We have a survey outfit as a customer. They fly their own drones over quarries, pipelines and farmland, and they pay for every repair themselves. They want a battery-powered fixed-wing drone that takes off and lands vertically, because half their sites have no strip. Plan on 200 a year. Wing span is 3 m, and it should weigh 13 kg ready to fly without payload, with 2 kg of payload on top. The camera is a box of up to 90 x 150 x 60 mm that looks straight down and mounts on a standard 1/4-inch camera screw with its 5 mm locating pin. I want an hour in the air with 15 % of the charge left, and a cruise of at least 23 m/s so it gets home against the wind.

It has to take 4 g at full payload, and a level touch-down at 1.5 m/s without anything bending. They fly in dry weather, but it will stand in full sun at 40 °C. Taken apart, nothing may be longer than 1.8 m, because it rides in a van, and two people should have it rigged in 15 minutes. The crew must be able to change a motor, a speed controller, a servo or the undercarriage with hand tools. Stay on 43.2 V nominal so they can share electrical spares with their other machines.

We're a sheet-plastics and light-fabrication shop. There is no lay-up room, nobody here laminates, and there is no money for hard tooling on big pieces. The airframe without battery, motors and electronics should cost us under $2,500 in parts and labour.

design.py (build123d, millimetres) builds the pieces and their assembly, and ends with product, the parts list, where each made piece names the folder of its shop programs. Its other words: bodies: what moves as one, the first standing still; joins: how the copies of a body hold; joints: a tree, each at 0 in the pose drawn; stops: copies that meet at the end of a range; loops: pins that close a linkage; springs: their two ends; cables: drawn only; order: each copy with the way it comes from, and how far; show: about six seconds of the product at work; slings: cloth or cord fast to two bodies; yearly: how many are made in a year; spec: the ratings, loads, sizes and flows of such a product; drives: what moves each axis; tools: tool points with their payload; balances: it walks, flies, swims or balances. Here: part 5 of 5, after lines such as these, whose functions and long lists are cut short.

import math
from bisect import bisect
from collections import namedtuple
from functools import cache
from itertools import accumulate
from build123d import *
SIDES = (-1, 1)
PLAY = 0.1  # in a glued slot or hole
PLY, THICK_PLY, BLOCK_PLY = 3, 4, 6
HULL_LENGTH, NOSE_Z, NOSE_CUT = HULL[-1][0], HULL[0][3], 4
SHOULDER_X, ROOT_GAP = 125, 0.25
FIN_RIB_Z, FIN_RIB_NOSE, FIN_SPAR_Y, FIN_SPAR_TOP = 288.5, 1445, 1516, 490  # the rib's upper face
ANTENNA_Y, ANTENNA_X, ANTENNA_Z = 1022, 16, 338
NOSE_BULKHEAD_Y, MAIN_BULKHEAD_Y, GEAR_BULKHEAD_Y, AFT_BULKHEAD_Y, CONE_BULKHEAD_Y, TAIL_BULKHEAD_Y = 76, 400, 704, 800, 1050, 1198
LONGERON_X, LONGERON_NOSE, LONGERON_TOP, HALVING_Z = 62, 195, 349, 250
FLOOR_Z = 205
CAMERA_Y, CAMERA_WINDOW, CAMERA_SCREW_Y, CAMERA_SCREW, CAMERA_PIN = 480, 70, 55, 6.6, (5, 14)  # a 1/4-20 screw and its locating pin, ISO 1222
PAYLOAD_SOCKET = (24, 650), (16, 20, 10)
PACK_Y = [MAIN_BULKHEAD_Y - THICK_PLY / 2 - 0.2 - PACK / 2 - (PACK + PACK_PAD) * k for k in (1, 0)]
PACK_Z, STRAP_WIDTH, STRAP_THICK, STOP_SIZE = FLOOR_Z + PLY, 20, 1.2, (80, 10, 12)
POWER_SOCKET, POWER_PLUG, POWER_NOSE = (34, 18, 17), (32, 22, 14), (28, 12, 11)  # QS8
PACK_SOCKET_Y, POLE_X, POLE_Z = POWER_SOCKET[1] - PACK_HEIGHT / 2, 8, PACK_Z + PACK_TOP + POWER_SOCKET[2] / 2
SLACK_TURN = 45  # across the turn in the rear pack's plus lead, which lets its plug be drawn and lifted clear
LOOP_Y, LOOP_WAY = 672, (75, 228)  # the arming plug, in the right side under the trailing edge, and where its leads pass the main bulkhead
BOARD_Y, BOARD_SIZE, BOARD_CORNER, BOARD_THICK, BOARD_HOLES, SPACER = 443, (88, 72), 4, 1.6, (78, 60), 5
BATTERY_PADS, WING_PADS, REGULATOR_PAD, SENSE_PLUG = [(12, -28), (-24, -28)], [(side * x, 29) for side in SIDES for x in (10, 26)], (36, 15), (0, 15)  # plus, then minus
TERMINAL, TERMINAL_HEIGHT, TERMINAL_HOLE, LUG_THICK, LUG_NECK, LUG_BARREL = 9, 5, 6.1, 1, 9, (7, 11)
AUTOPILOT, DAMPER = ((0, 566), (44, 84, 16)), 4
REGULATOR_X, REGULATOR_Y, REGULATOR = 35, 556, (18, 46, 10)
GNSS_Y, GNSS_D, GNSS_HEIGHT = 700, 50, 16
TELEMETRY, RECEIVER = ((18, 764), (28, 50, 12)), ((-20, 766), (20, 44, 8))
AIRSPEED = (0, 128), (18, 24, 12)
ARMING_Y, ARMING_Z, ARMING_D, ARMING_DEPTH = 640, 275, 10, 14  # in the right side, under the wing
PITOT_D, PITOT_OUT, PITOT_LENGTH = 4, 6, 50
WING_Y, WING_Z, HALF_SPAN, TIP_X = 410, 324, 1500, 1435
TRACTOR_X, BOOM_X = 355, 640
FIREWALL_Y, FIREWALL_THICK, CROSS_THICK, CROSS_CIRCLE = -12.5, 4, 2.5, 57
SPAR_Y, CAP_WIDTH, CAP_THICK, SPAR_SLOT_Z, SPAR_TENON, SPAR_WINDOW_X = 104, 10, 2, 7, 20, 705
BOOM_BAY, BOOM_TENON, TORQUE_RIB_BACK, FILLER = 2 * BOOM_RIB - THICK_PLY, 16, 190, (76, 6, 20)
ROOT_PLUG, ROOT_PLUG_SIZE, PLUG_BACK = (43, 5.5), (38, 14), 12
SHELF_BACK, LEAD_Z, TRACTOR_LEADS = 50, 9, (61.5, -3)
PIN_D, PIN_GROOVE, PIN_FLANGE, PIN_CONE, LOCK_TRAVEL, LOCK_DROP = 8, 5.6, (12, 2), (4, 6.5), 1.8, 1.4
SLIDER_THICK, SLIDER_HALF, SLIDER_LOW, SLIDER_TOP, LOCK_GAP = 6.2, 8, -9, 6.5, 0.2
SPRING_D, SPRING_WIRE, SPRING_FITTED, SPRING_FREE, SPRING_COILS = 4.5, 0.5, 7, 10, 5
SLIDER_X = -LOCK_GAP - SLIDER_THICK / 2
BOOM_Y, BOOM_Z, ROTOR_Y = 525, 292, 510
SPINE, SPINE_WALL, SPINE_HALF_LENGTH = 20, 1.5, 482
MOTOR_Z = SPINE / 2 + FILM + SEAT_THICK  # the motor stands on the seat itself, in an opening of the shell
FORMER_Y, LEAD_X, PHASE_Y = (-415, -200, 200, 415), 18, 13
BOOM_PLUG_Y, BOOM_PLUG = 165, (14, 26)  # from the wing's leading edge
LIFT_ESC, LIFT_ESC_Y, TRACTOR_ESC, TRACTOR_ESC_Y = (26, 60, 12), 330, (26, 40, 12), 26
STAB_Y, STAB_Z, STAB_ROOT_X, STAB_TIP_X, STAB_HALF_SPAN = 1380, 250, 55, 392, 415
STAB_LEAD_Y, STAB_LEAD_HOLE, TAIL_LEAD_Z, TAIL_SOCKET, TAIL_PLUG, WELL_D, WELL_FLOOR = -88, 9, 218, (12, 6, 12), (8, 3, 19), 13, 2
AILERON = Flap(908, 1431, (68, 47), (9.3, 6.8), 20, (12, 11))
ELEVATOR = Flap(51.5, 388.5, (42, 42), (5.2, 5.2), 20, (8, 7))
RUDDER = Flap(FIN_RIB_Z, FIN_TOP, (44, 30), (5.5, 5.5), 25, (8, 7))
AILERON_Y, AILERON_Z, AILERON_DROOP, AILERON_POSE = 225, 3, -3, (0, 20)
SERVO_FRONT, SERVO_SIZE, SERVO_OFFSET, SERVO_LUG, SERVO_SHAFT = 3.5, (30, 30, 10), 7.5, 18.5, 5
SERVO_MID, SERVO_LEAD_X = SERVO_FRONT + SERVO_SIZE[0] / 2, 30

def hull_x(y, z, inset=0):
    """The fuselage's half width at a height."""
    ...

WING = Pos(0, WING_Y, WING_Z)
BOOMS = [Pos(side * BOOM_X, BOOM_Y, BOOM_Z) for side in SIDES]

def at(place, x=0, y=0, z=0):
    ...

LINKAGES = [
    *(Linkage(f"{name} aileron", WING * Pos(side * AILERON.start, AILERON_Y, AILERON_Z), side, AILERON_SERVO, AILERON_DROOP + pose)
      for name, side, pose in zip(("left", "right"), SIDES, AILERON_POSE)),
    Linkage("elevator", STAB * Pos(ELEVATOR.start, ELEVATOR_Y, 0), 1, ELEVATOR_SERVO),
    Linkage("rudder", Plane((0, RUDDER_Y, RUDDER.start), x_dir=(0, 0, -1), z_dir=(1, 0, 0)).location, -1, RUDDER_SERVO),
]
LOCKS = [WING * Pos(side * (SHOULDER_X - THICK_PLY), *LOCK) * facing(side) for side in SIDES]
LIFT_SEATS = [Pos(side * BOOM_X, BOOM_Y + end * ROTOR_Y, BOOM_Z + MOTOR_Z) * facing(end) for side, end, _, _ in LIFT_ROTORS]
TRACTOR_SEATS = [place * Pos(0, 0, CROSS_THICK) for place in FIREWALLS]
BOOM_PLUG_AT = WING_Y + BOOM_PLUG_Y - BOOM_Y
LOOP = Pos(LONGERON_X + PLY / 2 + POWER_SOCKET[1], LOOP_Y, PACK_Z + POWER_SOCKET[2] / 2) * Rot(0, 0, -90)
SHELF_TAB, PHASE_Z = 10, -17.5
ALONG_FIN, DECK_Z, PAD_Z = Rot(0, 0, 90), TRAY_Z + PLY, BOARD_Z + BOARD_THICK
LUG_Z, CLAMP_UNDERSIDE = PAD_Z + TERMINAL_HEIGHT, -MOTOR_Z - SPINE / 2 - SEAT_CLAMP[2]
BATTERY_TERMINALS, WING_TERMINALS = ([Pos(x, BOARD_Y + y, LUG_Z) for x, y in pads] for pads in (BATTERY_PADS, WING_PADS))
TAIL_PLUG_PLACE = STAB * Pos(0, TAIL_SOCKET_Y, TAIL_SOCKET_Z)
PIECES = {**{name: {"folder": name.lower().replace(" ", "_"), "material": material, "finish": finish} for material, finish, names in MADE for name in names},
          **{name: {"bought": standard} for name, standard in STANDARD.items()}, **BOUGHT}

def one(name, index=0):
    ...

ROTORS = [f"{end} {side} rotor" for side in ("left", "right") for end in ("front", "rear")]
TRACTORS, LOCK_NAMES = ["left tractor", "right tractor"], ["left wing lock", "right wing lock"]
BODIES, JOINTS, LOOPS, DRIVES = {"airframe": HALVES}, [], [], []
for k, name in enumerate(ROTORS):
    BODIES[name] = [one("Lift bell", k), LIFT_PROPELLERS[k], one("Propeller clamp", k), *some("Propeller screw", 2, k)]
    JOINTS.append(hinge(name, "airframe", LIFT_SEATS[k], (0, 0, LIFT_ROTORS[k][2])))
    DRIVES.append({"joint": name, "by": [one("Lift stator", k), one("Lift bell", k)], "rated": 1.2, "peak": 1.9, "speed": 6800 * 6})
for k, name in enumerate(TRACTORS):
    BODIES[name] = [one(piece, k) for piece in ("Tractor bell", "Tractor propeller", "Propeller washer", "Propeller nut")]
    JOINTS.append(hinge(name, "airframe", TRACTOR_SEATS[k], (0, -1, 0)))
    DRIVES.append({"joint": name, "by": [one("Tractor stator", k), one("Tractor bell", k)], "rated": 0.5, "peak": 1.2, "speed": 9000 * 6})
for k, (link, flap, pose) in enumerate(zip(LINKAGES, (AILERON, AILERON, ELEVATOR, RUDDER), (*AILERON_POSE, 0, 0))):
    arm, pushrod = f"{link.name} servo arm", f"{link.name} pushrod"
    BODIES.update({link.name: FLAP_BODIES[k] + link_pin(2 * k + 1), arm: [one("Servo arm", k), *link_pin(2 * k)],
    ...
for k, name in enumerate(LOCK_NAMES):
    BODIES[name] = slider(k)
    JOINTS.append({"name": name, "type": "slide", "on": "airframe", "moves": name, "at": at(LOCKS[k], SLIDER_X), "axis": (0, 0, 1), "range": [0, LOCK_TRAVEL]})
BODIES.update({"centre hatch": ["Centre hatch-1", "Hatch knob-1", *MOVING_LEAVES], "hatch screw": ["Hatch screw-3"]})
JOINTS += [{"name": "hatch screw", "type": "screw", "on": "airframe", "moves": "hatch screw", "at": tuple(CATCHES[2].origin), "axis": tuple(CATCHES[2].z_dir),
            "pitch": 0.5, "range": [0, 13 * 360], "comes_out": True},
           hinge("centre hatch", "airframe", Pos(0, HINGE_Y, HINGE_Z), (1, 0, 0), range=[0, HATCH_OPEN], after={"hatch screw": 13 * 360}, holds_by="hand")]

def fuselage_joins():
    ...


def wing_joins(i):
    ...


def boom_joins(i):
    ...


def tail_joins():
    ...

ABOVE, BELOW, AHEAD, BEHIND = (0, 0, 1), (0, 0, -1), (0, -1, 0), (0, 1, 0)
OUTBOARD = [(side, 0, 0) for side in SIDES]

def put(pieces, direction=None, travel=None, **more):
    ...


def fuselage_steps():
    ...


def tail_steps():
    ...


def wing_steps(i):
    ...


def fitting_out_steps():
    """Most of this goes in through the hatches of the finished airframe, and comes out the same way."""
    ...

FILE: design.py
# ---------------------------------------------------------------- electrics
# Main rail: two packs in series, 43.2 V and 50.4 V when full, each with its 125 A fuse, protection and thermistor. Hover draws 55 A; the flight controller
#   limits the sum to 120 A, for 26 kgf of lift. That is 17 A in a cell of 30 A, and 3.5 V of sag. It passes the 150 A battery plugs, the 150 A arming plug
#   in the link between the packs, and 8 AWG leads to the distribution board, whose shunts and divider report to the flight controller by the sense lead.
#   Every plug and terminal up to the wing roots is rated above the fuses. Controllers and regulators bear 80 V, and the board's suppressor holds surges under 70 V.
# Each wing (102 A at peak): a 10 AWG pair from the board's screw terminals and a 7-core signal cable from the flight controller to the 130 A root socket.
#   From the root plug a 14 AWG pair and a signal lead go to the tractor's 40 A controller (limited to 32 A, which is 1.2 N m and 9000 rpm from standstill),
#   a 12 AWG pair and a signal cable to the 90 A boom socket, and a lead to the aileron servo.
# Each boom: from its plug a 14 AWG pair and a signal lead to each 60 A lift controller (35 A from the rail at peak).
# Each motor: three 14 AWG phase leads from its controller, which commutates without sensors, brakes electrically and shuts off at a short circuit.
# Servo rail: 7.4 V 8 A from the servo regulator to the flight controller's outputs, and on to four servos of 1.5 A with their own encoders.
#   The elevator's lead parts at a plug under the tail cover, before the tailplane slides out.
# Avionics rail: 5.2 V 3 A from the avionics regulator to the flight controller, and on to satellite receiver, telemetry radio, control receiver,
#   airspeed sensor, arming button and payload socket, each by its own cable. Each regulator's feed has a 5 A fuse on the board.
# Stop: the arming button and the radio's kill switch cut the signals of all six controllers. The arming plug is the hard isolation:
#   it goes in last, with the hatches shut, and is pulled from behind the wing.
# Leads are silicone, sleeved and tied where they pass an edge. Each parts at a plug or lug; those at controllers and modules are not drawn


def cable(d, colour, *corners, on=Location()):
    """A lead in straight runs, with bends of 3.4 diameters' radius."""
    points = [Vector(at(on, *corner)) for corner in corners]
    runs = [(b - a).normalized() for a, b in zip(points, points[1:])]
    course = [(points[0], runs[0])]
    for corner, before, after in zip(points[1:], runs, runs[1:]):
        ease = max(3.4 * d * math.tan(math.radians(before.get_angle(after)) / 2), 1)
        course += [(corner - before * ease, before), (corner + after * ease, after)]
    course.append((points[-1], runs[-1]))
    return {"d": d, "finish": f"{colour} rubber", "through": [["airframe", [round(v, 2) for v in point], [round(v, 4) for v in run]] for point, run in course]}


def servo_lead(*corners):
    """Minus, plus and signal, side by side."""
    return [cable(1.1, colour, *corners, on=Pos(*[0.8 * k] * 3)) for k, colour in zip((-1, 0, 1), ("brown", "red", "orange"))]


def sided(side, *corners):
    return [(side * x, y, z) for x, y, z in corners]


SIGNAL, POLES = 1.6, ("red", "black")
PORT_Y = [AUTOPILOT[0][1] + end * AUTOPILOT[1][1] / 2 for end in SIDES]
LOW_PORT, HIGH_PORT = DECK_Z + DAMPER + 4, DECK_Z + DAMPER + 12


def battery_cables():
    front, rear = (y + PACK_SOCKET_Y + POWER_PLUG[1] for y in PACK_Y)
    plus, minus = (at(place, 0, -LUG_NECK - LUG_BARREL[1], LUG_BARREL[0] / 2) for place in BATTERY_TERMINALS)
    (way_x, way_z), loop_y, loop_z = LOOP_WAY, LOOP_Y - POWER_SOCKET[0] / 2, LOOP.position.Z
    turn_front, turn_back, turn_top = plus[1] - SLACK_TURN, rear + SLACK_TURN, plus[2] + SLACK_TURN

    def to_the_loop(x):
        return [(x, loop_y - 90, way_z), (x, loop_y - 25, loop_z), (x, loop_y, loop_z)]

    return [cable(6, "red", (POLE_X, rear, POLE_Z), (POLE_X - 4, turn_back, POLE_Z), (POLE_X, turn_back, turn_top), (plus[0], turn_front, turn_top),
                  (plus[0] + 4, turn_front, plus[2]), plus),
            cable(6, "black", (-POLE_X, front, POLE_Z), (-POLE_X, front + 22, POLE_Z), (minus[0] - 2, front + 60, POLE_Z), (minus[0], minus[1] - 20, minus[2]), minus),
            cable(6, "blue", (-POLE_X, rear, POLE_Z), (-POLE_X, rear + 25, POLE_Z + 12), (way_x - 6, rear + 25, POLE_Z + 12), (way_x - 6, rear + 25, way_z), *to_the_loop(way_x - 6)),
            cable(6, "blue", (POLE_X, front, POLE_Z), (POLE_X, front + 22, POLE_Z), (way_x - 3, front + 70, POLE_Z - 6), (way_x + 2, front + 100, way_z), *to_the_loop(way_x + 2))]


def avionics_cables():
    (front, back), deck = PORT_Y, DECK_Z + 5
    socket_x, socket_y, socket_z = SHOULDER_X - THICK_PLY - PLUG_BACK, WING_Y + ROOT_PLUG[0], WING_Z + ROOT_PLUG[1]
    pad_x, pad_y = REGULATOR_PAD[0], BOARD_Y + REGULATOR_PAD[1]
    leads = [cable(2.5, "grey", (0, BOARD_Y + SENSE_PLUG[1], PAD_Z), (0, BOARD_Y + SENSE_PLUG[1], PAD_Z + 12), (0, front - 14, HIGH_PORT), (0, front, HIGH_PORT))]
    for side, size in zip(SIDES, (TELEMETRY, RECEIVER)[::-1]):
        (x, y), (_, length, _) = size
        lug_y, lug_z = BOARD_Y + WING_PADS[0][1] - LUG_NECK, LUG_Z + LUG_BARREL[1]
        leads += [cable(5, colour, *sided(side, (u, lug_y, lug_z), (u, lug_y, lug_z + 19), (u + 34, socket_y + v, socket_z + 2), (socket_x, socket_y + v, socket_z)))
                  for colour, (u, _), v in zip(POLES, WING_PADS[2:], (-9, 1))]
        leads += [cable(3.5, "grey", *sided(side, (12, front, HIGH_PORT), (12, front - 14, HIGH_PORT + 2), (44, socket_y + 36, HIGH_PORT + 5), (46, socket_y + 14, socket_z),
                                            (socket_x, socket_y + 14, socket_z))),
                  cable(3, "black", *sided(side, (pad_x, pad_y, PAD_Z), (pad_x, pad_y, PAD_Z + 15), (REGULATOR_X, pad_y + 58, deck),
                                           (REGULATOR_X, REGULATOR_Y - REGULATOR[1] / 2, deck))),
                  cable(2.5, "red", *sided(side, (REGULATOR_X, REGULATOR_Y + REGULATOR[1] / 2, deck), (REGULATOR_X, back + 12, LOW_PORT), (16, back + 12, LOW_PORT),
                                           (16, back, LOW_PORT))),
                  cable(2.5, "grey", *sided(side, (12, back, HIGH_PORT), (12, back + 36, HIGH_PORT), (32, GNSS_Y - 24, deck), (32, GNSS_Y + 12, deck),
                                            (abs(x), y - length / 2 - 10, deck), (abs(x), y - length / 2, deck))),
                  cable(1.8, "black", (x, y + length / 2, deck), (side * ANTENNA_X, ANTENNA_Y, deck), (side * ANTENNA_X, ANTENNA_Y, ANTENNA_Z - 16))]
    sensor_y, sensor_z = AIRSPEED[0][1], PACK_Z + AIRSPEED[1][2] / 2
    (bay_x, bay_y), bay_z = PAYLOAD_SOCKET[0], PACK_Z + PAYLOAD_SOCKET[1][2] / 2
    return leads + [
        cable(2.5, "grey", (4, back, LOW_PORT), (4, back + 36, LOW_PORT), (0, GNSS_Y - GNSS_D / 2 - 10, deck), (0, GNSS_Y - GNSS_D / 2, deck)),
        cable(2, "grey", (hull_x(ARMING_Y, ARMING_Z) - ARMING_DEPTH, ARMING_Y, ARMING_Z), (LONGERON_X + 10, ARMING_Y, ARMING_Z), (LONGERON_X + 10, ARMING_Y, HIGH_PORT),
              (LONGERON_X + 10, AUTOPILOT[0][1], HIGH_PORT), (AUTOPILOT[1][0] / 2, AUTOPILOT[0][1], HIGH_PORT)),
        cable(2.5, "grey", (-4, back, LOW_PORT), (-4, back + 22, LOW_PORT), (bay_x, back + 18, bay_z), (bay_x, bay_y - PAYLOAD_SOCKET[1][1] / 2, bay_z)),
        cable(4, "white", (0, PITOT_LENGTH - PITOT_OUT, NOSE_Z), (0, NOSE_BULKHEAD_Y + 4, NOSE_Z), (0, sensor_y - 22, sensor_z), (0, sensor_y - AIRSPEED[1][1] / 2, sensor_z)),
        cable(2, "grey", (0, sensor_y + AIRSPEED[1][1] / 2, sensor_z), (0, sensor_y + 24, sensor_z), (-24, sensor_y + 32, POLE_Z - 4), (-40, PACK_Y[1], POLE_Z - 4),
              (-42, MAIN_BULKHEAD_Y, LOW_PORT), (-57, MAIN_BULKHEAD_Y + 20, LOW_PORT), (-57, front - 28, HIGH_PORT), (-18, front - 12, HIGH_PORT), (-18, front, HIGH_PORT))]


def servo_entry(link, back=0):
    """Where a servo's lead leaves its case."""
    return at(link.frame, link.hand * (SERVO_LEAD_X - 2), SERVO_OFFSET + SERVO_SIZE[1] / 2 + back, 0)


def tail_cables():
    def down_the_cone(x, z):
        return [(x, PORT_Y[1], HIGH_PORT), (x, PORT_Y[1] + 36, HIGH_PORT), (x, GNSS_Y - 30, HIGH_PORT + 5), (x, AFT_BULKHEAD_Y, HIGH_PORT + 5), (x, TAIL_BULKHEAD_Y - 10, z)]

    (_, plug_y, plug_z), lead_y, hole_y = at(TAIL_PLUG_PLACE, z=7 - TAIL_PLUG[2]), STAB_Y + STAB_LEAD_Y, FIN_SPAR_Y - 7
    return [*servo_lead(*down_the_cone(-3, TAIL_LEAD_Z), (0, plug_y, TAIL_LEAD_Z), (0, plug_y, plug_z)),
            *servo_lead((0, plug_y + TAIL_SOCKET[1] / 2, STAB_Z), (0, lead_y, STAB_Z), (ELEVATOR.start + 8, lead_y, STAB_Z), servo_entry(LINKAGES[2], 20), servo_entry(LINKAGES[2])),
            *servo_lead(*down_the_cone(3, 275), (0, hole_y, 270), (0, hole_y, FIN_RIB_Z + 8), servo_entry(LINKAGES[3], 17), servo_entry(LINKAGES[3]))]


def wing_cables(i, side):
    plug_x, socket_x = SHOULDER_X + PLAY + BLOCK_PLY + PLUG_BACK, BOOM_X + BOOM_BAY / 2
    esc_front, esc_back = (TRACTOR_ESC_Y + end * TRACTOR_ESC[1] / 2 for end in SIDES)

    def through_the_web(y, x, behind):
        return [(plug_x, y, LEAD_Z), (SPAR_WINDOW_X + x, y, LEAD_Z), (SPAR_WINDOW_X + x, SPAR_Y - 20, SPAR_SLOT_Z), (SPAR_WINDOW_X + x, SPAR_Y + 20, SPAR_SLOT_Z),
                (SPAR_WINDOW_X + x, behind, 2.5)]

    leads = [cable(d, colour, *sided(side, *through_the_web(y, x, behind), (socket_x, behind, 2.5)), on=WING)
             for d, colour, y, x, behind in ((4.5, "red", 41, 4, BOOM_PLUG_Y + 7), (4.5, "black", 47, -4, BOOM_PLUG_Y), (2.5, "grey", 54, -12, BOOM_PLUG_Y - 7))]
    leads += [cable(d, colour, *sided(side, (plug_x, y - 11, 2), (plug_x + 30, y - 11, 2), (plug_x + 90, y, TRACTOR_LEADS[1]), (TRACTOR_X + x, y, TRACTOR_LEADS[1]),
                                      (TRACTOR_X + x, esc_back, TRACTOR_LEADS[1])), on=WING)
              for d, colour, y, x in ((3.2, "red", 57.7, -7), (3.2, "black", 62, 0), (SIGNAL, "white", 65.8, 7))]
    leads += [cable(3, "black", *sided(side, (TRACTOR_X + x, esc_front, -7), (TRACTOR_X + x, esc_front - 3.5, -7), (TRACTOR_X + x, FIREWALL_Y + 4, PHASE_Z + 3),
                                         (TRACTOR_X + x, FIREWALL_Y - CROSS_THICK, PHASE_Z + 3)), on=WING) for x in (-3.2, 0, 3.2)]
    to_servo = sided(side, *through_the_web(33.5, 13, 184), (AILERON.start - 20, 184, 0))
    return leads + servo_lead(*(at(WING, *corner) for corner in to_servo), servo_entry(LINKAGES[i], 21.3), servo_entry(LINKAGES[i]))


def boom_cables(boom, end):
    plug, low = BOOM_PLUG_AT + end * BOOM_PLUG[1] / 2, -SPINE / 2 - 4.5
    inner, outer = (end * (LIFT_ESC_Y + k * LIFT_ESC[1] / 2) for k in SIDES)
    leads = [cable(d, colour, (x, plug, -low), (x, plug + end * early, -low), (side * 15, plug + end * (early + 18), 11), (side * LEAD_X, plug + end * 46, z),
                   (side * LEAD_X, inner - end * (62 + late), z), (side * 14, inner - end * (40 + late), -12), (under, inner - end * (16 + late), low), (under, inner, low), on=boom)
             for d, colour, side, x, z, under, early, late in ((3.2, "black", -1, -4, 0, -7, 10, 0), (3.2, "red", 1, 0.5, 2, 7, 14, 0), (SIGNAL, "white", 1, 5, -3, 0, 5, 14))]
    return leads + [cable(3, "black", (x, outer, low), (x, end * (ROTOR_Y - PHASE_Y), low), (x, end * (ROTOR_Y - PHASE_Y), MOTOR_Z), on=boom) for x in (-3.5, 0, 3.5)]


CABLES = [*battery_cables(), *avionics_cables(), *tail_cables(), *(lead for i, side in enumerate(SIDES) for lead in wing_cables(i, side)),
          *(lead for boom in BOOMS for end in SIDES for lead in boom_cables(boom, end))]

# Full thrust of a rear and a front rotor and of a tractor, the payload at 4 g, and a wing's lift at 4 g, which is 215 N m at its root
CAMERA = 0, CAMERA_Y + CAMERA_SCREW_Y, FLOOR_Z
LOADS = [*({"on": one("Lift stator", k), "newtons": 75, "way": ABOVE, "at": at(LIFT_SEATS[k])} for k in (3, 2)),
         {"on": "Tractor stator-2", "newtons": 50, "way": AHEAD, "at": at(TRACTOR_SEATS[1])}, {"on": "Camera plate-1", "newtons": 80, "way": BELOW, "at": CAMERA},
         {"on": "Spar web-2", "newtons": 315, "way": ABOVE, "at": at(WING, SHOULDER_X + 680, SPAR_Y, SPAR_SLOT_Z)}]


def flight(lift, pull, seconds, roll=0, pitch=0, yaw=0):
    surfaces = {"left aileron": roll * AILERON.travel - AILERON_POSE[0], "right aileron": -roll * AILERON.travel - AILERON_POSE[1],
                "elevator": pitch * ELEVATOR.travel, "rudder": yaw * RUDDER.travel}
    return {"move": {**dict.fromkeys(ROTORS, 360 * lift), **dict.fromkeys(TRACTORS, 360 * pull), **surfaces}, "seconds": seconds, "steady": True}


product = {
    "name": "Electric quadplane, 3 m span",
    "yearly": 200,
    "pieces": PIECES,
    "bodies": BODIES,
    "joins": fuselage_joins() + wing_joins(0) + wing_joins(1) + boom_joins(0) + boom_joins(1) + tail_joins(),
    "joints": JOINTS,
    "loops": LOOPS,
    "drives": DRIVES,
    "stops": [{"joint": name, "at": end, "between": [one("Lock slider", i), one("Lock housing", i)]} for i, name in enumerate(LOCK_NAMES) for end in (0, LOCK_TRAVEL)],
    "springs": [{"copy": one("Lock spring", i), "from": [name, at(LOCKS[i], SLIDER_X, 0, SLIDER_TOP)],
                 "to": ["airframe", at(LOCKS[i], SLIDER_X, 0, SLIDER_TOP + SPRING_FITTED)]} for i, name in enumerate(LOCK_NAMES)],
    "slings": [["Hatch stay-1", "airframe", "centre hatch"]],
    "cables": CABLES,
    "order": [*fuselage_steps(), *tail_steps(), put(["Main joiner-1", "Rear joiner-1"], OUTBOARD[1], 540), *wing_steps(0), *wing_steps(1), *fitting_out_steps()],
    "show": [flight(3, 0, 1.5), flight(6, 3, 1.5, pitch=0.5), flight(6, 5, 1, roll=1, pitch=1, yaw=1), flight(6, 7, 1, roll=-1, pitch=-1, yaw=-1), flight(7, 9, 1, roll=-1)],
    "tools": [{"on": "Camera plate-1", "at": CAMERA, "payload_kg": 2}],
    "balances": True,
    "spec": {"size": [2 * HALF_SPAN, None, None], "grams": 13000, "volts": 43.2, "loads": LOADS},
}
